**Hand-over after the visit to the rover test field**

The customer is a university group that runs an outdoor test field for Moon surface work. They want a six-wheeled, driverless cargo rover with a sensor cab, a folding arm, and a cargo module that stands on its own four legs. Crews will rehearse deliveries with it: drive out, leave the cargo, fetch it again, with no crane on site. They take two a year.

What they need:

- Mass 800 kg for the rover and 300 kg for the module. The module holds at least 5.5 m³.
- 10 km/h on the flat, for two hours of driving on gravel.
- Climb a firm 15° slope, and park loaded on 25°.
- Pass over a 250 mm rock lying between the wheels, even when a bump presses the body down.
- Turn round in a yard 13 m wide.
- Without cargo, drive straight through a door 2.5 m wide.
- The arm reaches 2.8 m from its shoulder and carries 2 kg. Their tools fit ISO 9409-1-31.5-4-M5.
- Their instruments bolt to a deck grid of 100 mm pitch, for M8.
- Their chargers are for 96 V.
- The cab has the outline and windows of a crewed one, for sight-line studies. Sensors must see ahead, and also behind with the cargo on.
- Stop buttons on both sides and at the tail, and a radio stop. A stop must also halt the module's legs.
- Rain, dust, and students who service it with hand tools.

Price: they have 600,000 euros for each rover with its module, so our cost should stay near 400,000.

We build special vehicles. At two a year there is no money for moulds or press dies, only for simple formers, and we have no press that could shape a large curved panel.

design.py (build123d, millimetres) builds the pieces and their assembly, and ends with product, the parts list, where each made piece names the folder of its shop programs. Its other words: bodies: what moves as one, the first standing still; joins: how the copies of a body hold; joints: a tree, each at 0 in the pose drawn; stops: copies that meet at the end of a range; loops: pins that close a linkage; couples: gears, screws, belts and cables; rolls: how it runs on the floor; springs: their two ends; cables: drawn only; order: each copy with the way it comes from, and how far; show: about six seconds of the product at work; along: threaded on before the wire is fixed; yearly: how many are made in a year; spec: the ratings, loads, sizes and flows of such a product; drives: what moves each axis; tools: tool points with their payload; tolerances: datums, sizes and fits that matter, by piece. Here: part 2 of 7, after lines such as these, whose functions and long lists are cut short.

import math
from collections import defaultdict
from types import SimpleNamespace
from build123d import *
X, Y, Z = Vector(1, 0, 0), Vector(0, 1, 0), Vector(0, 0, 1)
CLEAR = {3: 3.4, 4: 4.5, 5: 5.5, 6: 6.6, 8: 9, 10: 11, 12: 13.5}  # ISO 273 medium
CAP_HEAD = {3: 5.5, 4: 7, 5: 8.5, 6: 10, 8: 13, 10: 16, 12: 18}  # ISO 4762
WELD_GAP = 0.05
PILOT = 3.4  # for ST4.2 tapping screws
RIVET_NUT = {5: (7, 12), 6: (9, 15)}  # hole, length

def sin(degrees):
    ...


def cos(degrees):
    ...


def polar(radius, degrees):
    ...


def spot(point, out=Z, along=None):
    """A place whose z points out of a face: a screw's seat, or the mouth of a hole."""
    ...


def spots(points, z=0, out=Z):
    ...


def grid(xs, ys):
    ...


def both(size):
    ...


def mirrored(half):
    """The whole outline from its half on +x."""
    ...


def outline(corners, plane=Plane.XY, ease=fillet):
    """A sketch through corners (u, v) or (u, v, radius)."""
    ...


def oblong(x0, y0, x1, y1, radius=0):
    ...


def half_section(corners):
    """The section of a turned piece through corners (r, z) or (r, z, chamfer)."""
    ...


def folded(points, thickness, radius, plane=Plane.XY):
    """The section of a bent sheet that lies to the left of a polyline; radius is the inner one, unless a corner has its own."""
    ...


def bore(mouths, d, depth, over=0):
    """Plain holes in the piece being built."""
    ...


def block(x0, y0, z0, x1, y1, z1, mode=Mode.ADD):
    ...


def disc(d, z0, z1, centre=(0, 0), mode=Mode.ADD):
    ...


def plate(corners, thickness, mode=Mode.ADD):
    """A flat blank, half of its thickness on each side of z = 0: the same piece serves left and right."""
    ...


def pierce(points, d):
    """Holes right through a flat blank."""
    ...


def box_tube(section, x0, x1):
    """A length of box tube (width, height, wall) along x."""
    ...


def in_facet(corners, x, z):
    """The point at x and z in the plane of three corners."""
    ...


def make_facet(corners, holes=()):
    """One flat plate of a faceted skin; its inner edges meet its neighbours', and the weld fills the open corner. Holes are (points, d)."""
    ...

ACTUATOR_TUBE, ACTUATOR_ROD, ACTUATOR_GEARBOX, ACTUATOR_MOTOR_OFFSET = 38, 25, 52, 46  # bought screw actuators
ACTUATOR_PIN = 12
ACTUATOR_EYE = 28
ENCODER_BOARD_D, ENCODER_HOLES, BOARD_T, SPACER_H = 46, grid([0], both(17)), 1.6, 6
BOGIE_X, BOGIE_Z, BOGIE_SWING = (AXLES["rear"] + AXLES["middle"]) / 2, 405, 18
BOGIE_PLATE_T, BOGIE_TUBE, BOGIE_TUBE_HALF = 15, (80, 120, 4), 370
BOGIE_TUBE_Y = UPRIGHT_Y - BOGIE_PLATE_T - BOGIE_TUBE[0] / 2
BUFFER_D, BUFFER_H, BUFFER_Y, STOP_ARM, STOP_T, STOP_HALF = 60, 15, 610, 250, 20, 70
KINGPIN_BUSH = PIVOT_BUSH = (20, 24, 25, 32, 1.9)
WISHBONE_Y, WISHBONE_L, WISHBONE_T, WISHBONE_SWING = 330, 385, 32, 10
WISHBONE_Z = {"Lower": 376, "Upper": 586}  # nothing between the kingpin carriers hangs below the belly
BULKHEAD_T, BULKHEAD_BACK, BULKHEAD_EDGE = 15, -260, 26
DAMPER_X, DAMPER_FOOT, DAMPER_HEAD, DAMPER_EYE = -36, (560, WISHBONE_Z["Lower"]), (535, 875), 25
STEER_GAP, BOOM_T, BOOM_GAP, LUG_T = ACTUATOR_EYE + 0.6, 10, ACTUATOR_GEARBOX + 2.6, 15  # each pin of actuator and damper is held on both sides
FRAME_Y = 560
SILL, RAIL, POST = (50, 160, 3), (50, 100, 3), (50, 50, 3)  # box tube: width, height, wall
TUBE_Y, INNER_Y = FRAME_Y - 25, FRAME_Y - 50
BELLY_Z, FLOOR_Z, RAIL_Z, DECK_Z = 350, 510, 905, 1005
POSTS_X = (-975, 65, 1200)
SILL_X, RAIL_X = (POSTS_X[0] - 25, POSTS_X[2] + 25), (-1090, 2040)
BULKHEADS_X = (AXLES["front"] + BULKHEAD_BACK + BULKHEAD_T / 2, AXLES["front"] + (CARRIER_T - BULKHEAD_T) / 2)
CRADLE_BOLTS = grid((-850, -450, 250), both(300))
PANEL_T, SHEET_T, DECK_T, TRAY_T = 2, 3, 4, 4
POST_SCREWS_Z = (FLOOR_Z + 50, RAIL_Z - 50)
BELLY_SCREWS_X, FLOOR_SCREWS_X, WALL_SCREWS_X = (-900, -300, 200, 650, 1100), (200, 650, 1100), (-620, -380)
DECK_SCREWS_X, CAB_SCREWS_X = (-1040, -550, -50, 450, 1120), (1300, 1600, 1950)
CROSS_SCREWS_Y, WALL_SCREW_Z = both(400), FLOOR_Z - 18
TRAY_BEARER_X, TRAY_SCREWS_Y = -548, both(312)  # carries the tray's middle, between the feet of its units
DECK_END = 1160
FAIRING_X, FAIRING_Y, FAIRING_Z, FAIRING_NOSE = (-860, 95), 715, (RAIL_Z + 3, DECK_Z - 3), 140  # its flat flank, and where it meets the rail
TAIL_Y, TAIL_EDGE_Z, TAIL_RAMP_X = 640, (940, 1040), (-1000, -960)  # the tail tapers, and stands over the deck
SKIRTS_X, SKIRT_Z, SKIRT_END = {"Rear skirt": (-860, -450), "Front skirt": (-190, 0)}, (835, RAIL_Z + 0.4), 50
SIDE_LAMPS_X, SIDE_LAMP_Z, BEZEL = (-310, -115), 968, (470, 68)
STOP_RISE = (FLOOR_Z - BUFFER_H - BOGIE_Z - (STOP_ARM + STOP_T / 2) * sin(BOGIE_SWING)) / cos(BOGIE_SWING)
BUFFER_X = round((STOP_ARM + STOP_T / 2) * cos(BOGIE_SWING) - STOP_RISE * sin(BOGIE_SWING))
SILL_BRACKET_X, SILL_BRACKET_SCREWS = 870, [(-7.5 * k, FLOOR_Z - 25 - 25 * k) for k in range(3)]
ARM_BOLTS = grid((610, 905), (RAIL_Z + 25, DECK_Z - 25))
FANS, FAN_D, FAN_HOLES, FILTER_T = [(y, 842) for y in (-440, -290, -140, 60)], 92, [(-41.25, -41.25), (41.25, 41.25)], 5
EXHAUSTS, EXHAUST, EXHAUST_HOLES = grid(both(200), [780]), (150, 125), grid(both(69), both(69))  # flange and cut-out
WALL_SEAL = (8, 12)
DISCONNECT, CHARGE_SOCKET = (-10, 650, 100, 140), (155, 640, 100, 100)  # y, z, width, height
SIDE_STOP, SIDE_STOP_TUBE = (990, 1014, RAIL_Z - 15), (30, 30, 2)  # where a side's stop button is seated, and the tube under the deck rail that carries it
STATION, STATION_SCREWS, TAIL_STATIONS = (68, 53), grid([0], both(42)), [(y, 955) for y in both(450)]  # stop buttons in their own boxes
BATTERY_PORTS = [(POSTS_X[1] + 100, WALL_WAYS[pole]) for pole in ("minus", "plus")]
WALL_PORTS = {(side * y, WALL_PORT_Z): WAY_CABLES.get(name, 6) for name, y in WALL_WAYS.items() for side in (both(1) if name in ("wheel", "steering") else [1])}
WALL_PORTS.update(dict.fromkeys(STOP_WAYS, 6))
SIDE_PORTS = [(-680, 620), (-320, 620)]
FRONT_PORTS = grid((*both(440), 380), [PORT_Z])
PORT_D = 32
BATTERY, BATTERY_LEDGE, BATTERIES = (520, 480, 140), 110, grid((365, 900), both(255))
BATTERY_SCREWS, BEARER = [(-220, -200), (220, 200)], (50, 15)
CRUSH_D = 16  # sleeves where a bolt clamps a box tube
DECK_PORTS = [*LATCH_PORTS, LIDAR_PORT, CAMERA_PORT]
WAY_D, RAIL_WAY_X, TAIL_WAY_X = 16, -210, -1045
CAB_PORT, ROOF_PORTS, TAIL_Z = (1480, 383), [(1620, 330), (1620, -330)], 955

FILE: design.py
def tray_nuts():
    return spots(grid(TRAY_SCREWS_Y, [0]), POST[1] / 2)


def make_tray_bearer():
    with BuildPart() as bearer:
        box_tube(POST, -INNER_Y, INNER_Y)
        bore(tray_nuts(), RIVET_NUT[5][0], POST[2])
    return bearer.part


def make_battery_bearer():
    with BuildPart() as bearer:
        block(-INNER_Y, -BEARER[0] / 2, 0, INNER_Y, BEARER[0] / 2, BEARER[1])
        pierce([(y + BATTERY_SCREWS[1][1], 0) for _, y in BATTERIES[:2]], CLEAR[8])
    return bearer.part


def make_crush_sleeve(length):
    with BuildPart() as sleeve:
        disc(CRUSH_D, -length / 2, length / 2)
        disc(CLEAR[10], -length / 2, length / 2, mode=Mode.SUBTRACT)
    return sleeve.part


def make_short_crush_sleeve():
    return make_crush_sleeve(RAIL[0])


def make_long_crush_sleeve():
    return make_crush_sleeve(RAIL[1])


def make_spine(length):
    with BuildPart() as spine:
        box_tube(SILL, 0, length)
    return spine.part


def make_rear_spine():
    return make_spine(BULKHEADS_X[0] - BULKHEAD_T / 2 - SILL_X[1])


def make_front_spine():
    return make_spine(BULKHEADS_X[1] - BULKHEADS_X[0] - BULKHEAD_T)


def post_nuts():
    return [spot(X * (z - (RAIL_Z + FLOOR_Z) / 2) + way * 25, way) for z in POST_SCREWS_Z for way in (Y, Z)]


def make_post():
    half = (RAIL_Z - FLOOR_Z) / 2
    with BuildPart() as post:
        box_tube(POST, -half, half)
        bore(post_nuts(), RIVET_NUT[5][0], POST[2])
    return post.part


def rail_nuts(size):
    return spots(grid(DECK_SCREWS_X if size == 5 else CAB_SCREWS_X, [0]), RAIL[1] / 2)


def make_deck_rail():
    with BuildPart() as rail:
        box_tube(RAIL, *RAIL_X)
        for size, (hole, _) in RIVET_NUT.items():
            bore(rail_nuts(size), hole, RAIL[2])
        bore([spot((x, 25, z - RAIL_Z - RAIL[1] / 2), Y) for x, z in ARM_BOLTS], CRUSH_D + 0.2, 50)
        bore([spot((x, 25, 0), Y) for x in (RAIL_WAY_X, TAIL_WAY_X)], WAY_D, 50)
    return rail.part


def make_deck_beam():
    with BuildPart() as beam:
        box_tube(RAIL, -INNER_Y, INNER_Y)
        bore(spots(grid(both(CRADLE_BOLTS[0][1]), [0]), RAIL[1] / 2), CRUSH_D + 0.2, RAIL[1])
        bore([spot((0, 25, 0), Y)], WAY_D, 50)
    return beam.part


def pivot_set_screws(sides, depth=0):
    return [spot((side * (WISHBONE_Y + BULKHEAD_EDGE - depth), z, 0), X * side) for side in sides for z in WISHBONE_Z.values()]


def make_bulkhead():
    """x across the rover, y up; the pivot holes of both are reamed in line after welding."""
    edge = WISHBONE_Y + BULKHEAD_EDGE
    with BuildPart() as bulkhead:
        plate(mirrored([(edge, BELLY_Z, 15), (edge, 700, 60), (INNER_Y - 25, RAIL_Z - 50, 20), (INNER_Y - 25, RAIL_Z)]), BULKHEAD_T)
        plate(mirrored([(270, 600, 30), (270, 720, 60), (390, RAIL_Z - 45, 15)]), BULKHEAD_T, Mode.SUBTRACT)
        plate(oblong(-140, BELLY_Z + 50, 140, FLOOR_Z + 20, 30), BULKHEAD_T, Mode.SUBTRACT)
        pierce(grid(both(WISHBONE_Y), WISHBONE_Z.values()), PIVOT_BUSH[0])
        bore(pivot_set_screws((1, -1)), 6, BULKHEAD_EDGE)
    return bulkhead.part


def make_damper_lug(hole):
    drop = RAIL_Z - DAMPER_HEAD[1]
    with BuildPart() as lug:
        plate([(-22, drop), (-22, -20, 18), (22, -20, 18), (22, drop)], LUG_T)
        pierce([(0, 0)], hole)
    return lug.part


def make_plain_damper_lug():
    return make_damper_lug(12.2)


def make_tapped_damper_lug():
    return make_damper_lug(12)


def make_stop_plate():
    with BuildPart() as stop:
        plate(oblong(-STOP_HALF, INNER_Y + 6, STOP_HALF, BUFFER_Y + 35, 10), STOP_T)
        pierce([(0, BUFFER_Y)], 10)
    return stop.part


def make_button_arm():
    """Carries a stop button out to the fenders' edge; the lead runs inside."""
    with BuildPart() as arm:
        box_tube(SIDE_STOP_TUBE, INNER_Y, SIDE_STOP[1] - DECK_T)
    return arm.part


def make_button_plate():
    with BuildPart() as seat:
        plate(oblong(-48, -30, 48, 30, 6), DECK_T)
        pierce([(0, 0)], 8)
        pierce([(v, u) for u, v in STATION_SCREWS], 4)
    return seat.part


def make_stop_arm():
    """Reaches in from the bogie's tube, under a buffer: x outward, y up from the pivot."""
    root, half, tip = BOGIE_TUBE_Y - BOGIE_TUBE[0] / 2, BOGIE_TUBE[1] / 2, BUFFER_Y - 28
    with BuildPart() as arm:
        plate([(root, -half), (root, half), (BUFFER_Y + 45, STOP_RISE, 20), (tip, STOP_RISE, 4), (tip, STOP_RISE - 30, 10)], STOP_T)
    return arm.part


def make_sill_bracket():
    """An eye on the sill."""
    with BuildPart() as bracket:
        plate([(-35, FLOOR_Z - 100, 8), (15, FLOOR_Z - 100, 8), (55, FLOOR_Z - 4, 5), (-20, FLOOR_Z - 4, 5)], 6)
        pierce(SILL_BRACKET_SCREWS, CLEAR[5])
        pierce([(28, FLOOR_Z - 24)], 16)
    return bracket.part


def fairing_facets():
    """Inner corners on the left side, anticlockwise from outside."""
    (knee, front), (low, high), (under, over), (step, foot), tail = FAIRING_X, FAIRING_Z, TAIL_EDGE_Z, TAIL_RAMP_X, RAIL_X[0]
    rail, flank, wall = lambda x, z: (x, FRAME_Y, z), lambda x, z: (x, FAIRING_Y, z), lambda x, z: (x, FRAME_Y + PANEL_T + 0.5, z)
    taper = lambda x, z: in_facet([flank(knee, low), flank(knee, high), (tail, TAIL_Y, high)], x, z)
    return {
        "Fairing floor": [rail(knee, low), flank(knee, low), flank(front, low), rail(FAIRING_NOSE, low)],
        "Tail floor": [rail(tail, under), taper(tail, under), flank(knee, low), rail(knee, low)],
        "Fairing flank": [flank(knee, low), flank(knee, high), flank(front, high), flank(front, low)],
        "Fairing nose": [flank(front, low), flank(front, high), rail(FAIRING_NOSE, high), rail(FAIRING_NOSE, low)],
        "Tail flank": [taper(tail, under), taper(tail, over), taper(step, over), taper(foot, high), flank(knee, high), flank(knee, low)],
        "Fairing top": [rail(foot + PANEL_T, high), rail(FAIRING_NOSE, high), flank(front, high), flank(knee, high), taper(foot + PANEL_T, high)],
        "Tail lid": [wall(tail, over), wall(step, over), taper(step, over), taper(tail, over)],
        "Tail ramp": [wall(step, over), wall(foot, high), taper(foot, high), taper(step, over)],
        "Tail wall": [wall(tail, DECK_Z), wall(foot - 3, DECK_Z), wall(step, over), wall(tail, over)],
    }


def skirt_facets():
    """Two wedges on a side panel carry the fairing's underside down to the body."""
    (low, high), panel = SKIRT_Z, FRAME_Y + PANEL_T
    skirts = {name: [(aft, panel, low), (aft, FAIRING_Y, high), (fore, FAIRING_Y, high), (fore, panel, low)] for name, (aft, fore) in SKIRTS_X.items()}
    return {**skirts, "Skirt end": [(0, panel, low), (0, FAIRING_Y, high), (SKIRT_END, panel, high)]}


def make_fairing_flank():
    lamps = lambda offsets: [(x + u, FAIRING_Y, SIDE_LAMP_Z) for x in SIDE_LAMPS_X for u in offsets]
    return make_facet(fairing_facets()["Fairing flank"], [(lamps(both(FLAT_LAMP_SCREW)), PILOT), (lamps([0]), 8)])


def make_fairing_floor():
    return make_facet(fairing_facets()["Fairing floor"])


def make_tail_floor():
    return make_facet(fairing_facets()["Tail floor"])


def make_fairing_nose():
    return make_facet(fairing_facets()["Fairing nose"])


def make_tail_flank():
    return make_facet(fairing_facets()["Tail flank"])


def make_fairing_top():
    return make_facet(fairing_facets()["Fairing top"])


def make_tail_lid():
    return make_facet(fairing_facets()["Tail lid"])


def make_tail_ramp():
    return make_facet(fairing_facets()["Tail ramp"])


def make_tail_wall():
    return make_facet(fairing_facets()["Tail wall"])


def make_rear_skirt():
    return make_facet(skirt_facets()["Rear skirt"])


def make_front_skirt():
    return make_facet(skirt_facets()["Front skirt"])


def make_skirt_end():
    return make_facet(skirt_facets()["Skirt end"])


def make_lamp_bezel():
    """The dark plate behind a pair of side lamps, centred on them."""
    half, high, lamp = BEZEL[0] / 2, BEZEL[1] / 2, (SIDE_LAMPS_X[1] - SIDE_LAMPS_X[0]) / 2
    with BuildPart() as bezel:
        plate(mirrored([(half - 35, -high, 8), (half, high, 4)]), PANEL_T)
        pierce([(x + u, 0) for x in both(lamp) for u in both(FLAT_LAMP_SCREW)], CLEAR[4])
        pierce(grid(both(lamp), [0]), 8)
    return bezel.part


def make_tail_plate():
    """Closes the rails and fairings behind, and carries the docking lidar and the rear camera."""
    under, over = TAIL_EDGE_Z
    with BuildPart() as tail:
        plate(mirrored([(FRAME_Y, RAIL_Z, 3), (FRAME_Y, under, 3), (TAIL_Y, under, 1), (TAIL_Y, over, 1), (FRAME_Y, over, 3), (FRAME_Y, DECK_Z, 3)]), DECK_T)
        pierce(feet_on("tail"), 4)
        pierce([(u, TAIL_Z) for u in both(CAMERA_SCREW)], PILOT)
        pierce([(0, TAIL_Z), *TAIL_STATIONS], 8)
        pierce([(y + v, z + u) for y, z in TAIL_STATIONS for u, v in STATION_SCREWS], 4)
    return tail.part


def make_belly():
    with BuildPart() as belly:
        plate(oblong(SILL_X[0], -FRAME_Y, SILL_X[1], FRAME_Y, 10), SHEET_T)
        pierce(grid(BELLY_SCREWS_X, both(TUBE_Y)), CLEAR[5])
        pierce([(x + u, y + v) for x, y in BATTERIES for u, v in BATTERY_SCREWS], CAP_HEAD[8] + 3)
    return belly.part


def make_bay_floor():
    with BuildPart() as floor:
        plate(oblong(POSTS_X[1] + 35, -FRAME_Y, POSTS_X[2] - 35, FRAME_Y, 10), PANEL_T)
        pierce(grid(FLOOR_SCREWS_X, both(TUBE_Y)), CLEAR[5])
        pierce(BATTERY_PORTS, PORT_D)
    return floor.part


def make_side_panel():
    """x along the rover, y up."""
    low, notch = WALL_SCREW_Z - 12, FLOOR_Z + STOP_T + 1
    with BuildPart() as panel:
        plate(oblong(SILL_X[0], low, POSTS_X[1] + 25, RAIL_Z + 0.5, 4), PANEL_T)
        for x in both(BUFFER_X):
            plate(oblong(BOGIE_X + x - STOP_HALF - 1, low - 10, BOGIE_X + x + STOP_HALF + 1, notch, 1), PANEL_T, Mode.SUBTRACT)
        pierce(grid(POSTS_X[:2], POST_SCREWS_Z) + grid(WALL_SCREWS_X, [WALL_SCREW_Z]), CLEAR[5])
        pierce(SIDE_PORTS, PORT_D)
    return panel.part


def wall_blank(low, thickness):
    """A wall across the rover, on two posts: x across, y up."""
    plate(oblong(-FRAME_Y, low, FRAME_Y, RAIL_Z - 1, 4), thickness)
    pierce(grid(both(TUBE_Y), POST_SCREWS_Z), CLEAR[5])


def make_rear_wall():
    """The hatch before the fuses; the cooling air leaves through its two filters."""
    half = EXHAUST[1] / 2
    with BuildPart() as wall:
        wall_blank(BELLY_Z, PANEL_T)
        for y, z in EXHAUSTS:
            plate(oblong(y - half, z - half, y + half, z + half, 3), PANEL_T, Mode.SUBTRACT)
            pierce([(y + u, z + v) for u, v in EXHAUST_HOLES], PILOT)
    return wall.part


def make_wall_seal():
    """Closes a wall of the electrics bay against beam or tray."""
    with BuildPart() as seal:
        block(0, -INNER_Y + 1, 0, WALL_SEAL[0], INNER_Y - 1, WALL_SEAL[1])
    return seal.part


def make_front_wall():
    with BuildPart() as wall:
        wall_blank(FLOOR_Z + 8, PANEL_T)
        pierce(FRONT_PORTS, PORT_D)
    return wall.part


def make_service_wall():
    with BuildPart() as wall:
        wall_blank(FLOOR_Z + 8, DECK_T)
        with BuildSketch():  # a finger guard before each fan
            with Locations(*FANS):
                for radius in (44, 32):
                    Circle(radius)
                    Circle(radius - 8, mode=Mode.SUBTRACT)
                Rectangle(FAN_D, 6, mode=Mode.SUBTRACT)
                Rectangle(6, FAN_D, mode=Mode.SUBTRACT)
        extrude(amount=DECK_T, both=True, mode=Mode.SUBTRACT)
        pierce([(y + u, z + v) for y, z in FANS for u, v in FAN_HOLES], 4)
        pierce(list(WALL_PORTS), PORT_D)
        for y, z, width, height in (DISCONNECT, CHARGE_SOCKET):
            plate(oblong(y - width / 2 + 12, z - height / 2 + 20, y + width / 2 - 12, z + height / 2 - 20, 3), DECK_T, Mode.SUBTRACT)
            pierce([(y, z + v) for v in both(height / 2 - 9)], 4)
    return wall.part


def make_deck():
    with BuildPart() as deck:
        plate(oblong(RAIL_X[0], -FRAME_Y, DECK_END, FRAME_Y, 10), DECK_T)
        pierce(grid(DECK_SCREWS_X, both(TUBE_Y)), CLEAR[5])
        pierce(CRADLE_BOLTS, CLEAR[10])
        pierce(STOW_HOLES, CLEAR[8])
        pierce(grid(range(500, 1001, 100), range(-300, 301, 100)), CLEAR[8])  # payload grid
        pierce(DECK_PORTS, PORT_D)
        pierce(feet_on("deck"), 4)
    return deck.part


def make_tray():
    with BuildPart() as tray:
        plate(oblong(POSTS_X[0] - 20, -INNER_Y + 1, POSTS_X[1] + 25, INNER_Y - 1, 3), TRAY_T)
        pierce(grid(POSTS_X[:2], CROSS_SCREWS_Y) + grid([TRAY_BEARER_X], TRAY_SCREWS_Y), CLEAR[5])
        pierce(feet_on("tray"), 4)
        pierce(board_feet("tray"), 3)
    return tray.part


def make_cable_bush():
    """Lines a cable's way through both walls of a box tube"""
    r = WAY_D / 2 + 0.2
    with BuildPart() as bush:
        revolve(half_section([(6, 3), (r + 3, 3), (r + 3, 0), (r, 0), (r, -RAIL[0] - 2), (6, -RAIL[0] - 2)]), Axis.Z)
    return bush.part


def make_blanking_plug():
    r = WAY_D / 2 + 0.2
    with BuildPart() as plug:
        revolve(half_section([(0, 2), (r + 3, 2, 1), (r + 3, 0), (r, 0), (r, -6, 1), (r - 2, -6), (r - 2, 0), (0, 0)]), Axis.Z)
    return plug.part


def make_grommet(wall, cable=0):
    """Seated in a wall that lies on each side of z = 0; a sealing one closes round its cable with a membrane."""
    r, half = PORT_D / 2, wall / 2
    inside = [(cable / 2, half + 3), (cable / 2, half), (r - 3, half - 1)] if cable else [(r - 3, half + 3)]
    with BuildPart() as grommet:
        revolve(half_section([(r - 3, -half - 2), (r + 1, -half - 2), (r + 1, -half), (r, -half), (r, half), (r + 4, half), (r + 4, half + 3), *inside]), Axis.Z)
    return grommet.part


# ---------------------------------------------------------------- cab and nose (side view: x, z)
CAB_Y, CAB_T, PANE_T = 590, 3, 3
CAB_IN = CAB_Y - CAB_T
TAPE_W, TAPE_T = 6, 2  # the panes lie on elastic tape, so that they can grow in the sun
ROOF_Z, ROOF_X = 2132, (1322, 1960)
SCREEN_FOOT, WAIST, CAB_HEEL = (2205, 1165), (1503, 1485), (1280, 1165)
NOSE_X, NOSE_TOP, LIP_Z, JOWL_Z, JOWL_Y = 2322, 1085, 953, (852, 940), 335  # a jowl hangs under each lamp; between them the chin runs up to the lip
CHIN_FOOT, CHIN_SLOPE = (1758, 360), 51
COWL_Y, COWL_X, CREASE_Z, HEM_Z = 668, CAB_HEEL[0], 1050, 908
SEAM_X, CHEEK_EDGE_X, CHEEK_Y = (2090, 2057, 1996), (2165, 2101), 662  # two slanted seams cross the cowl, each from the top down
UPPER_WINDOW = [(1398, 2078, 8), (1912, 2078, 8), (1968, 1865, 8), (1610, 1335, 8)]
LOWER_WINDOW = [(1990, 1770, 8), (1632, 1240, 8), (1648, 1182, 8), (2140, 1182, 8)]
SIDE_PANE = [(1376, 2092, 10), (1928, 2092, 10), (2160, 1168, 10), (1632, 1168, 10)]
SCREEN_L = math.dist(SCREEN_FOOT, (ROOF_X[1], ROOF_Z))
SCREEN_BARS, SCREEN_BAR_W, SCREEN_MARGIN = (160, 355), 30, 45  # y at the foot and at the top
CAB_TUBE = (30, 30, 2)  # the frame behind the panels
SCREEN_PANE_Y = CAB_IN - CAB_TUBE[0] - 5
SCREEN_PANE = oblong(-SCREEN_PANE_Y, 5, SCREEN_PANE_Y, SCREEN_L - 18, 10)
FRONT_POST_L, REAR_POST_L = 900, 780
LAMP_SLOT, FASCIA_DEPTH, NOSE_LAMP_Y = (550, 960, 1070), 30, 440  # half width, bottom, top
FASCIA_Z = (LAMP_SLOT[1] + LAMP_SLOT[2]) / 2
CAB_BACK, ARCH_X, ARCH_Z, ARCH_STRIP, LAMP_RIM = 1165, 1635, 700, 45, (10, 4)
HEEL_X = CAB_BACK + 6  # leaves a land for the seam


def on_chin(z):
    return CHIN_FOOT[0] + (z - CHIN_FOOT[1]) * cos(CHIN_SLOPE) / sin(CHIN_SLOPE), z


def cowl_facets():
    """Inner corners on the left side, anticlockwise from outside."""
    top, (low, high), root = SCREEN_FOOT[1], JOWL_Z, on_chin(JOWL_Z[0])[0]
    side, flank = lambda x, z: (x, CAB_Y, z), lambda x, z: (x, COWL_Y, z)
    seam = [side(SEAM_X[0], top), flank(SEAM_X[1], CREASE_Z), flank(SEAM_X[2], HEM_Z)]
    bone = (CHEEK_EDGE_X[0], CHEEK_Y, CREASE_Z + (top - CREASE_Z) * (COWL_Y - CHEEK_Y) / (COWL_Y - CAB_Y))
    jaw, corner = in_facet([*seam[1:], bone], CHEEK_EDGE_X[1], low), side(NOSE_X, NOSE_TOP)
    throat, lip = (in_facet([jaw, bone, corner], x, z) for x, z in ((root, low), (NOSE_X, high)))
    nick = tuple(a + (b - a) / 100 for a, b in zip(seam[2], jaw))  # set back from the hollow corner
    return {
        "Cowl shoulder": [flank(COWL_X, CREASE_Z), side(COWL_X, top), seam[0], seam[1]],
        "Cowl flank": [flank(COWL_X, HEM_Z), flank(COWL_X, CREASE_Z), seam[1], seam[2]],
        "Cowl hem": [side(COWL_X, HEM_Z), flank(COWL_X, HEM_Z), seam[2], side(SEAM_X[2], HEM_Z)],
        "Heel": [flank(COWL_X, CREASE_Z), flank(COWL_X, HEM_Z), side(HEEL_X, HEM_Z), side(HEEL_X, CREASE_Z)],
        "Heel bevel": [side(*CAB_HEEL), flank(COWL_X, CREASE_Z), side(HEEL_X, CREASE_Z)],
        "Brow": [seam[1], seam[0], side(*SCREEN_FOOT), bone],
        "Cheek": [seam[2], seam[1], bone, jaw],
        "Temple": [bone, side(*SCREEN_FOOT), corner],
        "Jaw": [jaw, bone, corner, lip, throat],
        "Jaw gusset": [side(nick[0], nick[2]), nick, jaw, side(CHEEK_EDGE_X[1], low)],
        "Jaw floor": [side(CHEEK_EDGE_X[1], low), jaw, throat, side(root, low)],
        "Jowl": [(root, JOWL_Y, low), throat, lip, (NOSE_X, JOWL_Y, high)],
        "Jowl end": [(root, JOWL_Y, low), (NOSE_X, JOWL_Y, high), (NOSE_X, JOWL_Y, LIP_Z), (on_chin(LIP_Z)[0], JOWL_Y, LIP_Z)],
    }


def make_cab_side():
    hood_end = [a + 0.95 * (b - a) for a, b in zip(SCREEN_FOOT, (NOSE_X, NOSE_TOP))]
    with BuildPart() as side:
        plate([(CAB_BACK, RAIL_Z), (ARCH_X, RAIL_Z, 10), (ARCH_X, ARCH_Z, 10), (1770, 650, 30), CHIN_FOOT, (*on_chin(LIP_Z), 10), (*hood_end, 2), SCREEN_FOOT,
               (ROOF_X[1], ROOF_Z), (ROOF_X[0], ROOF_Z), (*WAIST, 20), CAB_HEEL, (CAB_BACK, CREASE_Z)], CAB_T)
        plate(UPPER_WINDOW, CAB_T, Mode.SUBTRACT)
        plate(LOWER_WINDOW, CAB_T, Mode.SUBTRACT)
    return side.part


def make_side_pane():
    with BuildPart() as pane:
        plate(SIDE_PANE, PANE_T)
    return pane.part


def make_screen_frame():
    """x across, y up the slope."""
    low, high, edge, bar = 14, SCREEN_L - 30, CAB_Y - SCREEN_MARGIN, SCREEN_BAR_W / 2
    with BuildPart() as frame:
        plate(oblong(-CAB_Y, 2.2, CAB_Y, SCREEN_L), CAB_T)
        plate(mirrored([(SCREEN_BARS[0] - bar, low, 8), (SCREEN_BARS[1] - bar, high, 8)]), CAB_T, Mode.SUBTRACT)
        for way in (1, -1):
            plate([(way * u, v, 8) for u, v in ((SCREEN_BARS[0] + bar, low), (edge, low), (edge, high), (SCREEN_BARS[1] + bar, high))], CAB_T, Mode.SUBTRACT)
    return frame.part


def make_screen_pane():
    with BuildPart() as pane:
        plate(SCREEN_PANE, PANE_T)
    return pane.part


def make_glazing_tape(pane):
    """Laid round the edge of a pane."""
    with BuildPart() as tape:
        with BuildSketch():
            add(outline(pane))
            offset(amount=-TAPE_W, mode=Mode.SUBTRACT)
        extrude(amount=TAPE_T / 2, both=True)
    return tape.part


def make_roof():
    with BuildPart() as roof:
        plate(oblong(ROOF_X[0], -CAB_Y, ROOF_X[1], CAB_Y), DECK_T)
        pierce(feet_on("roof"), 4)
        pierce(feet_on("roof", lamps=True), CLEAR[5])
        pierce(ROOF_PORTS, PORT_D)
    return roof.part


def make_cab_floor():
    with BuildPart() as floor:
        plate(oblong(CAB_BACK + 5, -CAB_IN, RAIL_X[1] + 60, CAB_IN), DECK_T)
        pierce(grid(CAB_SCREWS_X, both(TUBE_Y)), CLEAR[6])
        pierce(feet_on("cab floor"), 4)
        pierce([CAB_PORT], PORT_D)
    return floor.part


def make_cab_tube(length):
    with BuildPart() as tube:
        box_tube(CAB_TUBE, -length / 2, length / 2)
    return tube.part


def make_cab_cross_tube():
    return make_cab_tube(2 * CAB_IN)


def make_cab_front_post():
    return make_cab_tube(FRONT_POST_L)


def make_cab_rear_post():
    return make_cab_tube(REAR_POST_L)


def make_arch_strip():
    with BuildPart() as strip:
        plate(oblong(ARCH_X, ARCH_Z + 5, ARCH_X + ARCH_STRIP, HEM_Z - 3, 4), CAB_T)
    return strip.part


def make_edge_trim():
    """Covers the rear edge of a cab side, behind the cowl."""
    with BuildPart() as trim:
        extrude(outline([(0, -6), (0, 6), (-8, 6, 5), (-8, -6, 5)]), CREASE_Z - RAIL_Z)
    return trim.part


def lamp_slot(more=0):
    width, low, high = LAMP_SLOT[0] + more, LAMP_SLOT[1] - more, LAMP_SLOT[2] + more
    return mirrored([(290 - more / 5, low + 18, 8), (335 - more / 5, low, 8), (width, low, 12 + more), (width, high, 12 + more)])


def make_hood():
    """x across, y down the slope."""
    with BuildPart() as hood:
        plate(oblong(-CAB_Y, 0, CAB_Y, math.dist(SCREEN_FOOT, (NOSE_X, NOSE_TOP)) - WELD_GAP), CAB_T)
    return hood.part


def make_nose():
    """The face round the lamp slot: x across, y up."""
    _, y, z = cowl_facets()["Jaw"][3]
    with BuildPart() as nose:
        plate(mirrored([(JOWL_Y - 35, LIP_Z, 3), (JOWL_Y, z, 3), (y - WELD_GAP, z, 2), (CAB_Y - WELD_GAP, NOSE_TOP, 2)]), CAB_T)
        plate(lamp_slot(), CAB_T, Mode.SUBTRACT)
    return nose.part


def make_lip():
    half = JOWL_Y - PANEL_T - WELD_GAP
    with BuildPart() as lip:
        plate(oblong(on_chin(LIP_Z)[0], -half, NOSE_X, half, 1), PANEL_T)
    return lip.part


def make_chin():
    """x across, y up the slope; it lies between the cab's sides."""
    with BuildPart() as chin:
        plate(oblong(-CAB_IN, 0, CAB_IN, math.dist(CHIN_FOOT, on_chin(LIP_Z)), 2), CAB_T)
    return chin.part


def make_lamp_rim():
    """Stands round the lamp slot: x across, y up."""
    with BuildPart() as rim:
        plate(lamp_slot(LAMP_RIM[0]), LAMP_RIM[1])
        plate(lamp_slot(), LAMP_RIM[1], Mode.SUBTRACT)
    return rim.part


def make_fascia():
    """The dark recess behind the lamp slot."""
    front, back, low, high = NOSE_X, NOSE_X - FASCIA_DEPTH, LAMP_SLOT[1] - 2, LAMP_SLOT[2] + 2
    with BuildPart() as fascia:
        extrude(folded([(front, low), (back, low), (back, high), (front, high)], PANEL_T, PANEL_T, Plane.XZ), LAMP_SLOT[0] + 10, both=True)
        bore([spot((back, y + u, FASCIA_Z), X) for y in both(NOSE_LAMP_Y) for u in both(FLAT_LAMP_SCREW)] + [spot((back, u, FASCIA_Z), X) for u in both(CAMERA_SCREW)], PILOT, PANEL_T)
        bore([spot((back, y, FASCIA_Z), X) for y in (*both(NOSE_LAMP_Y), 0)], 8, PANEL_T)
    return fascia.part


def make_cowl_shoulder():
    return make_facet(cowl_facets()["Cowl shoulder"])


def make_cowl_flank():
    return make_facet(cowl_facets()["Cowl flank"])


def make_cowl_hem():
    return make_facet(cowl_facets()["Cowl hem"])


def make_temple():
    return make_facet(cowl_facets()["Temple"])


def make_jaw_floor():
    return make_facet(cowl_facets()["Jaw floor"])


def make_jowl():
    return make_facet(cowl_facets()["Jowl"])


def make_jowl_end():
    return make_facet(cowl_facets()["Jowl end"])


def make_brow():
    return make_facet(cowl_facets()["Brow"])


def make_cheek():
    return make_facet(cowl_facets()["Cheek"])


def make_jaw():
    return make_facet(cowl_facets()["Jaw"])


def make_jaw_gusset():
    return make_facet(cowl_facets()["Jaw gusset"])


def make_heel():
    return make_facet(cowl_facets()["Heel"])


def make_heel_bevel():
    return make_facet(cowl_facets()["Heel bevel"])


# ---------------------------------------------------------------- sensors, lamps and electrics
FLAT_LAMP, FLAT_LAMP_SCREW = (180, 62, 22), 80
CAMERA, CAMERA_SCREW = (54, 36, 28), 33
LIDAR_D, LIDAR_H, LIDAR_BASE, LIDAR_SCREWS = 87, 74, 104, [(-43, -43), (43, 43)]
EAR_T, SOCKET_DEPTH = 3, 45
UNITS = {  # bought boxes on two ears: length, width, height
    "Inverter": (190, 130, 65), "Computer": (260, 200, 90), "Converter 24 V": (240, 140, 60), "Converter 48 V": (240, 140, 60), "Converter 12 V": (150, 100, 50), "Brake chopper": (160, 100, 50),
    "Network switch": (160, 100, 40), "Radio": (120, 90, 35), "Stop radio": (120, 90, 35), "Contactor": (60, 58, 70), "Distribution block": (90, 120, 50), "Fuse block": (90, 170, 40), "Junction box": (110, 90, 35),
    "Module battery": (180, 150, 70), "Module controller": (70, 110, 30), "Module contactor": (60, 58, 60), "Module stop radio": (60, 70, 35),
}

STANDS = {  # printed sensor stands: tilt of the face from level, its height, length and width, and its screws
    "Lidar tower": (0, 228, LIDAR_BASE, LIDAR_BASE, LIDAR_SCREWS),
    "Lidar wedge": (22, 92, LIDAR_BASE, LIDAR_BASE, LIDAR_SCREWS),
    "Lidar shelf": (90, 62, LIDAR_BASE, LIDAR_BASE, LIDAR_SCREWS),
    "Roof camera stand": (130, 85, 84, 36, grid(both(CAMERA_SCREW), [0])),
    "Deck camera stand": (90, 90, 84, 36, grid(both(CAMERA_SCREW), [0])),
    "Receiver stand": (0, 115, 170, 110, grid(both(75), [0])),
}
CARRIED = {name: next(device for device in ("Lidar", "Camera", "Receiver") if device.lower() in name.lower()) for name in STANDS}
STAND_FOOT, TOWER_X, TOWER_WALL = 8, (-118, -58), 10
RECEIVER = (130, 176, 54)
WORK_LAMP, WORK_LAMP_TILT, WORK_LAMP_Z, WORK_LAMP_SCREW, YOKE_T = (36, 116, 116), 32, 122, 30, 5
ANTENNA_SCREW, ANTENNA_H = 26, {"Long antenna": 885, "Short antenna": 745}
MOUNTED = {  # what stands on each plate: name, x, y, heading
    "tray": [*(("Inverter", x, y, 0) for y in both(410) for x in (-800, -560, -320)), ("Distribution block", -880, 110, 0), ("Fuse block", -880, -110, 0), ("Computer", -650, 0, 0),
             ("Radio", -700, 210, 0), ("Stop radio", -700, -210, 0), ("Network switch", -500, 230, 0), ("Converter 12 V", -500, -230, 0), ("Converter 24 V", -350, 85, 0), ("Converter 48 V", -350, -85, 0),
             ("Brake chopper", -290, 250, 0), ("Contactor", -70, 190, 0), ("Contactor", -70, 90, 0)],
    "roof": [("Lidar wedge", 1905, 0, 0), ("Lidar tower", 1903, 0, 0), ("Receiver stand", 1482, 0, 90), ("Roof camera stand", 1945, -170, 0), ("Roof camera stand", 1340, 0, 180),
             ("Roof camera stand", 1640, 570, 90), ("Roof camera stand", 1640, -570, -90), ("Work lamp", 1915, 450, 0), ("Work lamp", 1915, -450, 0),
             ("Work lamp", 1410, 520, 110), ("Work lamp", 1410, -520, -110), ("Work lamp", 1385, 340, 180), ("Work lamp", 1385, -340, 180), ("Long antenna", 1375, -190, 90), ("Short antenna", 1375, 180, 90),
             ("Junction box", 1740, 330, 0), ("Junction box", 1740, -330, 0)],
    "deck": [("Deck camera stand", 1100, 470, 90)],
    "cab floor": [("Deck camera stand", 1220, 0, 180), ("Junction box", 1540, 150, 0)],
    "tail": [("Lidar shelf", -260, TAIL_Z + 5, 90)],
    "module box": [("Module battery", -235, 0, 0), ("Module contactor", -75, -45, 0), ("Module stop radio", -75, 45, 0), ("Module controller", 30, 0, 0)],
}
BOARDS = {"Bridge board": (94, 64), "Safety board": (130, 90)}
BOARD_PLACES = {"tray": [("Safety board", -130, -80), *(("Bridge board", x, y) for x, y in grid((-170, -60), (-220, -300)))], "module box": [("Bridge board", x, y) for x, y in grid((178, 280), both(45))]}
PLUGS = {  # the sockets of each board
    "Encoder board": {"Inverter": (16, 0)},
    "Bridge board": {"24 V in": (8, 26), "Motor": (40, 0), "Brake": (6, -27), "CAN in": (-30, -27), "CAN out": (-17, -27), "Position": (-42, 9), "End switches": (-42, -9)},
    "Safety board": {"12 V in": (-46, 37), "Left stop": (-58, 24), "Right stop": (-58, 12), "Left tail stop": (-58, 0), "Right tail stop": (-58, -12), "Radio stop": (-58, -24),
                     "Plus contactor": (-14, 37), "Minus contactor": (2, 37), "Inverter enable": (18, 37), "Radio state": (38, 37), "Computer": (-38, -38), "Brake supply": (14, -37), "Wheel brakes": (36, -37)},
    "Joint board": {"48 V in": (27, 7), "48 V out": (27, -7), "Motor": (0, 26), "Brake": (21, 17), "CAN": (20, -17), "Hall sensors": (-24, -11), "Encoder": (-15, 0)},
}


def stand_corners(name):
    tilt, height, length = STANDS[name][:3]
    middle, slope, normal = Vector(0, height), Vector(cos(tilt), -sin(tilt)), Vector(sin(tilt), cos(tilt))
    front, back = middle + slope * (length / 2), middle - slope * (length / 2)
    under = back - normal * 16
    if name == "Lidar tower":  # reaches over the tilted lidar
        return [(TOWER_X[0], 0), (TOWER_X[1], 0), (TOWER_X[1], 115, 30), (-18, 186, 30), (30, height - 14), (30, height - 4), (back.X, height - 4, 10), (TOWER_X[0], 110, 60)]
    heel = min(under.X, front.X - 26)
    return [(heel, 0), (front.X, 0), (front.X, front.Y), (back.X, back.Y), (under.X, under.Y), *([(heel, front.Y + 5)] if tilt > 90 else [])]


def feet_of(name):
    """The screw holes of anything that stands on a plate."""
    if name in STANDS:
        heel, toe = stand_corners(name)[:2]
        return grid([(heel[0] + toe[0]) / 2], both(STANDS[name][3] / 2 + 10))
    if name in UNITS:
        return grid(both(UNITS[name][0] / 2 + 8), [0])
    return grid([0], both(WORK_LAMP_SCREW)) if name == "Work lamp" else grid(both(ANTENNA_SCREW), [0])


def feet_on(host, lamps=False):
    """The tapped holes of a plate, or the clearance holes of the work lamps, which are screwed from below."""
    return [(x + u * cos(turn) - v * sin(turn), y + u * sin(turn) + v * cos(turn)) for name, x, y, turn in MOUNTED[host] if (name == "Work lamp") == lamps for u, v in feet_of(name)]


def board_holes(name):
    length, width = BOARDS[name]
    return grid(both(length / 2 - 5), both(width / 2 - 5))


def board_feet(host):
    return [(x + u, y + v) for name, x, y in BOARD_PLACES[host] for u, v in board_holes(name)]


def stand_face(name):
    tilt, height = STANDS[name][:2]
    return Pos(0, 0, height) * Rot(0, tilt, 0)


def make_stand(name):
    _, height, length, width, screws = STANDS[name]
    corners = stand_corners(name)
    heel, toe = corners[0][0], corners[1][0]
    with BuildPart() as stand:
        extrude(outline(corners, Plane.XZ), width / 2, both=True)
        if toe - heel > 60:  # a window lightens the broad ones
            extrude(outline(oblong(heel + 10, 10, toe - 10, corners[2][1] - 20, 8), Plane.XZ), width, both=True, mode=Mode.SUBTRACT)
        extrude(outline(oblong(heel, -width / 2 - 20, toe, width / 2 + 20, 6)), STAND_FOOT)
        bore(spots(feet_of(name), STAND_FOOT), CLEAR[4], STAND_FOOT)
        bore([stand_face(name) * hole for hole in spots(screws)], PILOT, 12)
    return stand.part


def make_lidar_tower():
    """An open frame: two windowed cheeks under a round table."""
    (_, height, _, width, screws), (heel, toe) = STANDS["Lidar tower"], TOWER_X
    with BuildPart() as tower:
        extrude(outline(stand_corners("Lidar tower"), Plane.XZ), width / 2, both=True)
        block(heel - 10, TOWER_WALL - width / 2, 70, 60, width / 2 - TOWER_WALL, height, Mode.SUBTRACT)
        extrude(outline([(heel + 18, 108, 8), (toe - 16, 112, 8), (-42, 184, 8), (-58, 190, 6)], Plane.XZ), width, both=True, mode=Mode.SUBTRACT)
        extrude(outline(oblong(heel + 14, 18, toe - 14, 56, 8), Plane.XZ), width, both=True, mode=Mode.SUBTRACT)
        disc(2 * math.hypot(*screws[0]) + 14, height - 16, height)
        extrude(outline(oblong(heel, -width / 2 - 20, toe, width / 2 + 20, 6)), STAND_FOOT)
        bore(spots(feet_of("Lidar tower"), STAND_FOOT), CLEAR[4], STAND_FOOT)
        bore(spots(screws, height), PILOT, 12)
    return tower.part


def make_lidar_wedge():
    return make_stand("Lidar wedge")


def make_lidar_shelf():
    return make_stand("Lidar shelf")


def make_roof_camera_stand():
    return make_stand("Roof camera stand")


def make_deck_camera_stand():
    return make_stand("Deck camera stand")


def make_receiver_stand():
    return make_stand("Receiver stand")


def make_unit(name):
    length, width, height = UNITS[name]
    with BuildPart() as unit:
        extrude(outline(oblong(-length / 2, -width / 2, length / 2, width / 2, 6)), height)
        block(-length / 2 - 16, -width / 4, 0, length / 2 + 16, width / 4, EAR_T)
        if length > 140 and "battery" not in name:  # cooling fins
            with Locations((0, 0, height)):
                with GridLocations(0, width / 7, 1, 6):
                    Box(length - 40, width / 14, 16, mode=Mode.SUBTRACT)
        bore(spots(feet_of(name), EAR_T), CLEAR[4], EAR_T)
    return unit.part


def make_lidar():
    r = LIDAR_D / 2
    with BuildPart() as lidar:
        with BuildSketch():
            SlotCenterPoint((0, 0), LIDAR_SCREWS[0], 14)
        extrude(amount=EAR_T)
        revolve(half_section([(0, 0), (r, 0), (r, 26), (r - 8, 26), (r - 8, 60), (r, 60), (r, LIDAR_H + EAR_T, 3), (0, LIDAR_H + EAR_T)]), Axis.Z)
        with Locations((0, 0, LIDAR_H + EAR_T)):
            with PolarLocations(r - 10, 12):
                Box(24, 5, 16, mode=Mode.SUBTRACT)
        bore(spots(LIDAR_SCREWS, EAR_T), CLEAR[4], EAR_T)
    return lidar.part


def make_lidar_window():
    with BuildPart() as window:
        revolve(half_section(oblong(LIDAR_D / 2 - 8, 26, LIDAR_D / 2 - 2, 60)), Axis.Z)
    return window.part


def make_camera():
    length, width, height = CAMERA
    with BuildPart() as camera:
        extrude(outline(oblong(-length / 2, -width / 2, length / 2, width / 2, 5)), height - 6)
        block(-CAMERA_SCREW - 6, -7, 0, CAMERA_SCREW + 6, 7, EAR_T)
        disc(18, 0, height)
        disc(12, height - 2, height, mode=Mode.SUBTRACT)
        bore(spots(grid(both(CAMERA_SCREW), [0]), EAR_T), CLEAR[4], EAR_T)
    return camera.part


def make_receiver():
    length, width, height = RECEIVER
    with BuildPart() as receiver:
        extrude(outline(oblong(-length / 2, -width / 2, length / 2, width / 2, 14)), height, taper=8)
        block(-length / 2 - 18, -15, 0, length / 2 + 18, 15, EAR_T)
        bore(spots(STANDS["Receiver stand"][4], EAR_T), CLEAR[4], EAR_T)
    return receiver.part


def make_flat_lamp():
    length, width, height = FLAT_LAMP
    with BuildPart() as lamp:
        extrude(outline(oblong(-length / 2, -width / 2, length / 2, width / 2, 10)), EAR_T)
        extrude(outline(oblong(-FLAT_LAMP_SCREW + 7, -width / 2, FLAT_LAMP_SCREW - 7, width / 2, 10)), height)
        bore(spots(grid(both(FLAT_LAMP_SCREW), [0]), EAR_T), CLEAR[4], EAR_T)
    return lamp.part


def make_flat_lamp_lens():
    with BuildPart() as lens:
        extrude(outline(oblong(-FLAT_LAMP_SCREW + 13, -FLAT_LAMP[1] / 2 + 6, FLAT_LAMP_SCREW - 13, FLAT_LAMP[1] / 2 - 6, 6), Plane.XY.offset(FLAT_LAMP[2])), 3)
    return lens.part


def lamp_head():
    return Pos(0, 0, WORK_LAMP_Z) * Rot(0, WORK_LAMP_TILT, 0)


def make_work_lamp():
    """A slim finned panel, tipped in its yoke."""
    depth, width, height = WORK_LAMP
    with BuildPart() as lamp:
        extrude(outline(oblong(-width / 2, -height / 2, width / 2, height / 2, 10), Plane(lamp_head() * Location(Plane.YZ))), depth / 2, both=True)
        with Locations(lamp_head() * Pos(-depth / 2, 0, 0)):
            with GridLocations(0, 14, 1, 7):
                Box(24, 7, height, mode=Mode.SUBTRACT)
        for y in (width / 2, -width / 2 - YOKE_T):
            extrude(outline([(-34, 0), (34, 0), (13, WORK_LAMP_Z + 12, 12), (-13, WORK_LAMP_Z + 12, 12)], Plane.XZ.offset(y)), YOKE_T)
        block(-32, -width / 2, 0, 32, width / 2, 16)
        bore(spots(feet_of("Work lamp"), 0, -Z), 5, 12)
    return lamp.part


def make_work_lamp_lens():
    depth, width, height = WORK_LAMP
    with BuildPart() as lens:
        with Locations(lamp_head() * Pos(depth / 2 + 1.52, 0, 0)):
            Box(3, width - 18, height - 18)
    return lens.part


def make_antenna(name):
    with BuildPart() as antenna:
        revolve(half_section([(0, 0), (36, 0), (36, EAR_T), (16, EAR_T), (16, 150), (11, 165), (11, ANTENNA_H[name], 3), (0, ANTENNA_H[name])]), Axis.Z)
        bore(spots(feet_of(name), EAR_T), CLEAR[4], EAR_T)
    return antenna.part


def make_battery():
    length, width, height = BATTERY
    with BuildPart() as battery:
        extrude(outline(oblong(-length / 2, -width / 2, length / 2, width / 2, 12)), height)
        for way in (1, -1):  # the terminals stand on a ledge at each end
            block(way * (length / 2 - BATTERY_LEDGE), -width, height - 50, way * length, width, height, Mode.SUBTRACT)
        bore(spots(BATTERY_SCREWS, 0, -Z), 8, 16)
    return battery.part


def make_fan():
    with BuildPart() as fan:
        extrude(outline(oblong(-FAN_D / 2, -FAN_D / 2, FAN_D / 2, FAN_D / 2, 6)), 25)
        disc(FAN_D - 6, 0, 25, mode=Mode.SUBTRACT)
        disc(36, 0, 25)
        with Locations((0, 0, 2)):
            with PolarLocations(30, 7):
                Box(29, 9, 4)
        bore(spots(FAN_HOLES, 25), CLEAR[4], 25)
    return fan.part


def make_fan_filter():
    with BuildPart() as frame:
        extrude(outline(oblong(-FAN_D / 2, -FAN_D / 2, FAN_D / 2, FAN_D / 2, 6)), FILTER_T)
        disc(FAN_D - 6, FILTER_T - 1, FILTER_T, mode=Mode.SUBTRACT)  # down to the mat
        bore(spots(FAN_HOLES, FILTER_T), CLEAR[4], FILTER_T)
    return frame.part


def make_exhaust_filter():
    flange, body = EXHAUST[0] / 2, EXHAUST[1] / 2 - 0.5
    with BuildPart() as louvre:
        extrude(outline(oblong(-flange, -flange, flange, flange, 5)), EAR_T)
        extrude(outline(oblong(-body, -body, body, body, 4), Plane.XY.offset(-20)), 30)
        with Locations((0, 0, 10)):
            with GridLocations(0, 15, 1, 7):
                Box(2 * body - 14, 8, 20, mode=Mode.SUBTRACT)
        bore(spots(EXHAUST_HOLES, EAR_T), CLEAR[4], EAR_T)
    return louvre.part


def make_panel_socket(size):
    """A flanged socket or switch that goes through the service wall."""
    width, height = size[2:]
    with BuildPart() as socket:
        extrude(outline(oblong(-width / 2, -height / 2, width / 2, height / 2, 6)), EAR_T)
        extrude(outline(oblong(-width / 2 + 13, -height / 2 + 21, width / 2 - 13, height / 2 - 21, 4), Plane.XY.offset(-SOCKET_DEPTH)), SOCKET_DEPTH + 18)
        bore(spots(grid([0], both(height / 2 - 9)), EAR_T), CLEAR[4], EAR_T)
    return socket.part


def make_station():
    side, high = STATION
    with BuildPart() as station:
        extrude(outline(oblong(-side / 2, -side / 2, side / 2, side / 2, 6)), high)
        block(-10, STATION_SCREWS[0][1] - 6, 0, 10, STATION_SCREWS[1][1] + 6, EAR_T)
        bore(spots(STATION_SCREWS, EAR_T), CLEAR[4], EAR_T)
    return station.part


def make_station_button():
    with BuildPart() as button:
        revolve(half_section([(0, STATION[1]), (11, STATION[1]), (11, STATION[1] + 14), (20, STATION[1] + 14), (20, STATION[1] + 28, 5), (0, STATION[1] + 28)]), Axis.Z)
    return button.part


def make_key_box():
    """The module's main switch and charging socket, within reach from the ground"""
    with BuildPart() as box:
        add(make_station())
        disc(22, STATION[1], STATION[1] + 12, (0, 16))
        block(-1.5, 6, STATION[1] + 12, 1.5, 26, STATION[1] + 30)
        disc(26, STATION[1], STATION[1] + 16, (0, -15))
    return box.part


def make_board(name):
    length, width = BOARDS[name]
    with BuildPart() as board:
        extrude(outline(oblong(-length / 2, -width / 2, length / 2, width / 2, 3)), BOARD_T)
        bore(spots(board_holes(name), BOARD_T), 3.2, BOARD_T)
    return board.part


def make_bridge_board():
    return make_board("Bridge board")


def make_safety_board():
    return make_board("Safety board")


# ---------------------------------------------------------------- cradle and latches (section: y, z; x from the module's middle)
TANK_X, TANK_Z, TANK_R, TANK_WALL = -300, 2140, 930, 5
TANK_HALF, TANK_KNUCKLE, TANK_DISH, TANK_TIP = 1080, 110, 230, 1340
DECK_TOP = DECK_Z + DECK_T
CRADLE_HALF, CRADLE_T, LINER_T, WING_SLOPE, WING_L = 725, 4, 5, 40, 480
CRADLE_Z = TANK_Z - TANK_R - LINER_T
WING_ROOT = ((TANK_R + LINER_T) * sin(WING_SLOPE / 2) / cos(WING_SLOPE / 2), CRADLE_Z)
NOTCH_HALF, NOTCH_FLARE, NOTCH_FROM, NOTCH_THROAT = 106, 75, 300, 370  # its flare leads the cheeks of the module's pocket home
LINER, LINER_X, LINER_AT, LINER_SCREWS = (540, 200), 430, 300, grid(both(240), both(85))  # slippery, so that the tank slides home and doesn't roll
SADDLE_X, SADDLE_T, CAM_GAP = 640, 6, ACTUATOR_GEARBOX + 0.6
BASE_BAR, BASE_BAR_HALF = (60, 8), 680
STIFFENER, STIFFENER_X, STIFFENER_AT = (120, 30, 2), (145, SADDLE_X - 30), 290
CATCH_R, CATCH_ANGLE, CATCH_D = 975, -38, 20
LATCH_SLOPE = 90 + CATCH_ANGLE
HOOK_T, HOOK_OFFSET, HOOK_REACH, LATCH_L, LATCH_CLOSED = 12, 27, 170, 600, 395
LATCH_STROKE, LATCH_TILT = 60, 3  # the hook swings out by this many degrees as it rises
LATCH_PULL, HOOK_CRANK = 30, 10  # the hook follows its bar down, and leaves it room outward, as the tank settles in the cradle
LATCH_PIVOT = (Vector(0, TANK_Z) + Vector(polar(CATCH_R + HOOK_OFFSET, CATCH_ANGLE)) - Vector(polar(LATCH_L, LATCH_SLOPE)))
LATCH_PIN = LATCH_L - HOOK_REACH


def on_wing(along, below=0):
    return (WING_ROOT[0] + along * cos(WING_SLOPE) + below * sin(WING_SLOPE), WING_ROOT[1] + along * sin(WING_SLOPE) - below * cos(WING_SLOPE))


def on_latch(distance, tilt=0):
    return tuple(LATCH_PIVOT + Vector(polar(distance, LATCH_SLOPE - tilt)))[:2]


def make_cradle():
    with BuildPart() as cradle:
        extrude(folded(mirrored([on_wing(WING_L), on_wing(0)]), CRADLE_T, 6, Plane.YZ), CRADLE_HALF, both=True)
        for way in (1, -1):
            y, z = on_wing(0)
            wing = Plane(origin=(0, way * y, z), x_dir=(way, 0, 0), z_dir=(0, -way * sin(WING_SLOPE), cos(WING_SLOPE)))
            extrude(outline(mirrored([(NOTCH_HALF, NOTCH_FROM, 12), (NOTCH_HALF, NOTCH_THROAT, 60), (NOTCH_HALF + 2 * NOTCH_FLARE, 2 * WING_L - NOTCH_THROAT)]), wing), 10, both=True, mode=Mode.SUBTRACT)
            bore([Location(wing) * Pos(x + u, LINER_AT + v) for x in both(LINER_X) for u, v in LINER_SCREWS], CLEAR[4], CRADLE_T)
    return cradle.part


def make_liner():
    with BuildPart() as liner:
        plate(oblong(-LINER[0] / 2, -LINER[1] / 2, LINER[0] / 2, LINER[1] / 2, 10), LINER_T)
        with Locations(*spots(LINER_SCREWS, LINER_T / 2)):
            CounterSinkHole(CLEAR[4] / 2, 5, counter_sink_angle=90)
    return liner.part


def saddle_blank(flank):
    """A rib under the cradle, standing on the base bars; flank is its outer edge from the deck up."""
    bar, high = abs(CRADLE_BOLTS[0][1]), DECK_TOP + BASE_BAR[1]
    root = (WING_ROOT[0] + CRADLE_T * sin(WING_SLOPE / 2) / cos(WING_SLOPE / 2), CRADLE_Z - CRADLE_T, 11)
    plate(mirrored([(bar + 90, high), *flank, root]), SADDLE_T)
    plate(oblong(-230, high + 45, 230, CRADLE_Z - 50, 40), SADDLE_T, Mode.SUBTRACT)


def make_saddle():
    with BuildPart() as saddle:
        saddle_blank([(450, CRADLE_Z, 80), on_wing(WING_L - 40, 30), on_wing(WING_L - 40, CRADLE_T)])
    return saddle.part


def make_cam_plate():
    """The slot's slanted leg swings the hook clear of its bar as the actuator lifts it; in its straight leg the hook draws the bar down."""
    drawn, shut, opened = Vector(on_latch(LATCH_PIN - LATCH_PULL)), Vector(on_latch(LATCH_PIN)), Vector(on_latch(LATCH_PIN + LATCH_STROKE, LATCH_TILT))
    ends = drawn, opened + (opened - shut).normalized() * 6  # over-travel takes up the frame's tolerance
    with BuildPart() as cam:
        saddle_blank([(440, DECK_TOP + BASE_BAR[1], 10), (*on_latch(LATCH_PIN + LATCH_STROKE + 28, LATCH_TILT + 3.2), 15), (*on_latch(LATCH_PIN + LATCH_STROKE + 28, -1), 15), on_wing(NOTCH_FROM, 20), on_wing(NOTCH_FROM - 10, CRADLE_T)])
        for way in (1, -1):
            with BuildSketch():
                for end in ends:
                    middle = (shut + end) / 2
                    SlotCenterPoint((way * middle.X, middle.Y), (way * end.X, end.Y), ACTUATOR_PIN + 0.3)
            extrude(amount=SADDLE_T, both=True, mode=Mode.SUBTRACT)
            pierce([(way * LATCH_PIVOT.X, LATCH_PIVOT.Y)], ACTUATOR_PIN + 0.2)
    return cam.part


def make_cradle_bar():
    with BuildPart() as bar:
        block(-BASE_BAR_HALF, -BASE_BAR[0] / 2, 0, BASE_BAR_HALF, BASE_BAR[0] / 2, BASE_BAR[1])
        pierce([(x - TANK_X, 0) for x, y in CRADLE_BOLTS if y > 0], CLEAR[10])
    return bar.part


def make_wing_stiffener():
    half = (STIFFENER_X[1] - STIFFENER_X[0]) / 2
    with BuildPart() as tube:
        box_tube(STIFFENER, -half, half)
    return tube.part


def make_hook():
    """x outward, y along the rod, from the cross pin; the tang's flat end seats in the rod's slot."""
    claw, half = HOOK_REACH + CATCH_D / 2, 15
    with BuildPart() as hook:
        plate([(-half, -ACTUATOR_EYE / 2), (half, -ACTUATOR_EYE / 2), (HOOK_CRANK + half, claw + 28, 22), (-HOOK_OFFSET - 16, claw + 16, 6), (-HOOK_OFFSET - 16, claw, 2), (HOOK_CRANK - half, claw, 5)], HOOK_T)
        pierce([(0, 0)], ACTUATOR_PIN + 0.1)
    return hook.part


# ---------------------------------------------------------------- cargo module (origin on its axis; angles from +y toward +z)
BAND_T, BAND_W, BANDS_X = 3, 100, (795, 1050)
SPLIT_ANGLE, KEEPER_ANGLE, EAR_GAP, EAR_H, EAR_BOLT_R, EAR_BEND = -48, 10, 6, 40, TANK_R + 27, 8
SIDE_SPAN, BELLY_SPAN = 90 - SPLIT_ANGLE, 180 + 2 * SPLIT_ANGLE
PAD_T = 6
PAD_HOLE_D, PAD_HOLE_X = 22, 90
PAD_R = TANK_R + BAND_T + PAD_T
PAD_ANGLES = {"Upper": (24, 45), "Lower": (-46, -11)}
STRAP = [(1045, 250), (1045, 110), (290, -400), (135, -400)]  # seen from the side
GUSSET_ANGLES, GUSSET_HALF = (-22, -41), (385, 205)
CHEEK_X, CHEEK_T, CHEEK_ANGLES, CHEEK_H, CHEEK_TOE = 100, 6, (-27, -44), 72, -725  # the toe reaches down into the cradle's notch
CHEEK_FLANGE, CHEEK_FLANGE_ANGLES, POCKET_SCREWS = 25, (-40, -27), (-28.5, -31, -33.5, -36, -38.5)
VENT_X, VENT_ANGLE, VENT_D = -922, -80, 25
ROLL_ANGLE, ROLL_PLATE, ROLL_BLOCK, ROLL_STRAP = 98, (172, 50, 6), (100, 45, 16), (35, 2)  # the plate's width on the hoops and between them
ROLL_SEAT = TANK_R + BAND_T + ROLL_PLATE[2]
ROLL = {  # at each end and strap: its middle from the tank's axis, and its diameter there; it sags onto the tank
    -945: (992, 100), -895: (992, 104), -760: (992, 104), -365: (986, 110), -20: (989, 116), 78: (990, 118), 125: (991, 120), 935: (1012, 138), 1020: (1014, 138), 1105: (1016, 136)}
ROLL_BANDS = {"Rear lashing": (96, [-895]), "Small roll band": (96, [-760, -365]), "Large roll band": (108, [-20, 78, 125]), "Front lashing": (122, [935]), "Front roll band": (122, [1020])}  # the waist that each draws, and where
BOX, BOX_X, BOX_ANGLE, BOX_R, BOX_T, BOX_FLANGE, BOX_PORT = (760, 250, 95), 740, 52, TANK_R + 36, 4, 22, (105, 0)
BOX_SCREWS = grid(both(310), both(BOX[1] / 2 - 9))
LEG_TOP, LEG_YAW, LEG_TILT = (970, 932, 1230), 40, 12.5
LEG_TUBE, LEG_INNER, LEG_L, LEG_STROKE, LEG_LEAD = (110, 110, 3), (90, 90, 3), 2330, 1350, 5  # walls, stroke and lead
LEG_HALF, INNER_TOP = LEG_TUBE[0] / 2, -270
LEG_SLOT, LEG_SLOTS_Z, MOTOR_Y, MOTOR_Z = (270, 50), (-365, -1085), 15, -100
BLOCK_Z, LEG_BEARING = (-190, -140), (17, 40, 17.5)  # 3203, double row: its seat lies under the Tr24x5's root
THRUST_COLLAR, LEG_NUT = (LEG_BEARING[0], 24, 4), (LEG_BEARING[0], 28, 10, 24)  # one collar on each side of the inner ring; M17 x 1
NUT_SEAT, NUT_L = BLOCK_Z[0] + LEG_BEARING[2] + THRUST_COLLAR[2], 40
SCREW_END = INNER_TOP - LEG_STROKE - NUT_L  # a washer here stops the nut
STATION_Z = -1800  # 1.6 m above the ground, on the rear legs
GEARBOX_PCD, NUT_PCD, KEEPER_PCD = 66, 47, 48.6
KEEPER_WASHER = (5.3, 15, 1.2)  # ISO 7093; two of them overlap the bearing's outer ring
NUT_BLOCK_H, SLIDE_PAD, FOOT_T = 60, (60, 50, 6.6), 20
DRAIN_D, DRAIN_PCD = 10, 72  # rain that comes in by the leg's windows leaves through the foot plate
ROLLER_D, ROLLER_L, ROLLER_LEVELS = 44, 76, [(-1975, 90), (-2040, 0), (-2200, 0), (-2265, 90)]  # height, heading
ROLLER_R, COLLAR_T = LEG_INNER[0] / 2 + ROLLER_D / 2 + 0.3, 10
SWITCHES, SWITCH_GAP = [(38, INNER_TOP - 10), (38, INNER_TOP - LEG_STROKE + 10)], 1.5  # they see the inner tube's top pass, 10 before each end
FORK_Z, FORK_T, PIN_R, FIN_T = {"Upper": 560, "Lower": -520}, 20, 985, 8
LINK_Z, LINK_Y, LINK_TONGUE = -640, (945, 1005), (90, 190)  # the lower fork is cranked down to a level link; its tongue, from the leg
HEAD_Z, HEAD_T, HEAD_BOLTS = -615, 10, [(30, 0), (62, 0)]
LUG, LUG_L, LUG_SCREWS = (70, 12), 66, grid([44], both(18))
STRUT_Z, STRUT_ANGLE, STRUT_D, STRUT_TAB, STRUT_PIN, ROD_END_W = -160, -20, 14, (60, 10), 45, 12


def tank_end(wall, crown_steps, knuckle_steps):
    """A dished end as (x, r), less a wall, in short cones"""
    drop, depth = TANK_R - TANK_KNUCKLE, TANK_DISH - TANK_KNUCKLE
    crown = (drop ** 2 + depth ** 2) / (2 * depth) + TANK_KNUCKLE
    turn = math.degrees(math.asin(drop / (crown - TANK_KNUCKLE)))
    arcs = [((TANK_TIP - crown, 0), crown, turn * k / crown_steps) for k in range(crown_steps)]
    arcs += [((TANK_TIP - TANK_DISH, drop), TANK_KNUCKLE, turn + (90 - turn) * k / knuckle_steps) for k in range(knuckle_steps + 1)]
    return [(x + (radius - wall) * cos(angle), r + (radius - wall) * sin(angle)) for (x, r), radius, angle in arcs]


def tank_screws(over=0):
    """One under each hoop keeps the tank from creeping in them"""
    return [spot((end * x, *polar(TANK_R + over, KEEPER_ANGLE - 90)), (0, *polar(1, KEEPER_ANGLE - 90))) for end in (1, -1) for x in BANDS_X]


def vent_seat():
    return spot((VENT_X, *polar(TANK_R, VENT_ANGLE)), (0, *polar(1, VENT_ANGLE)))
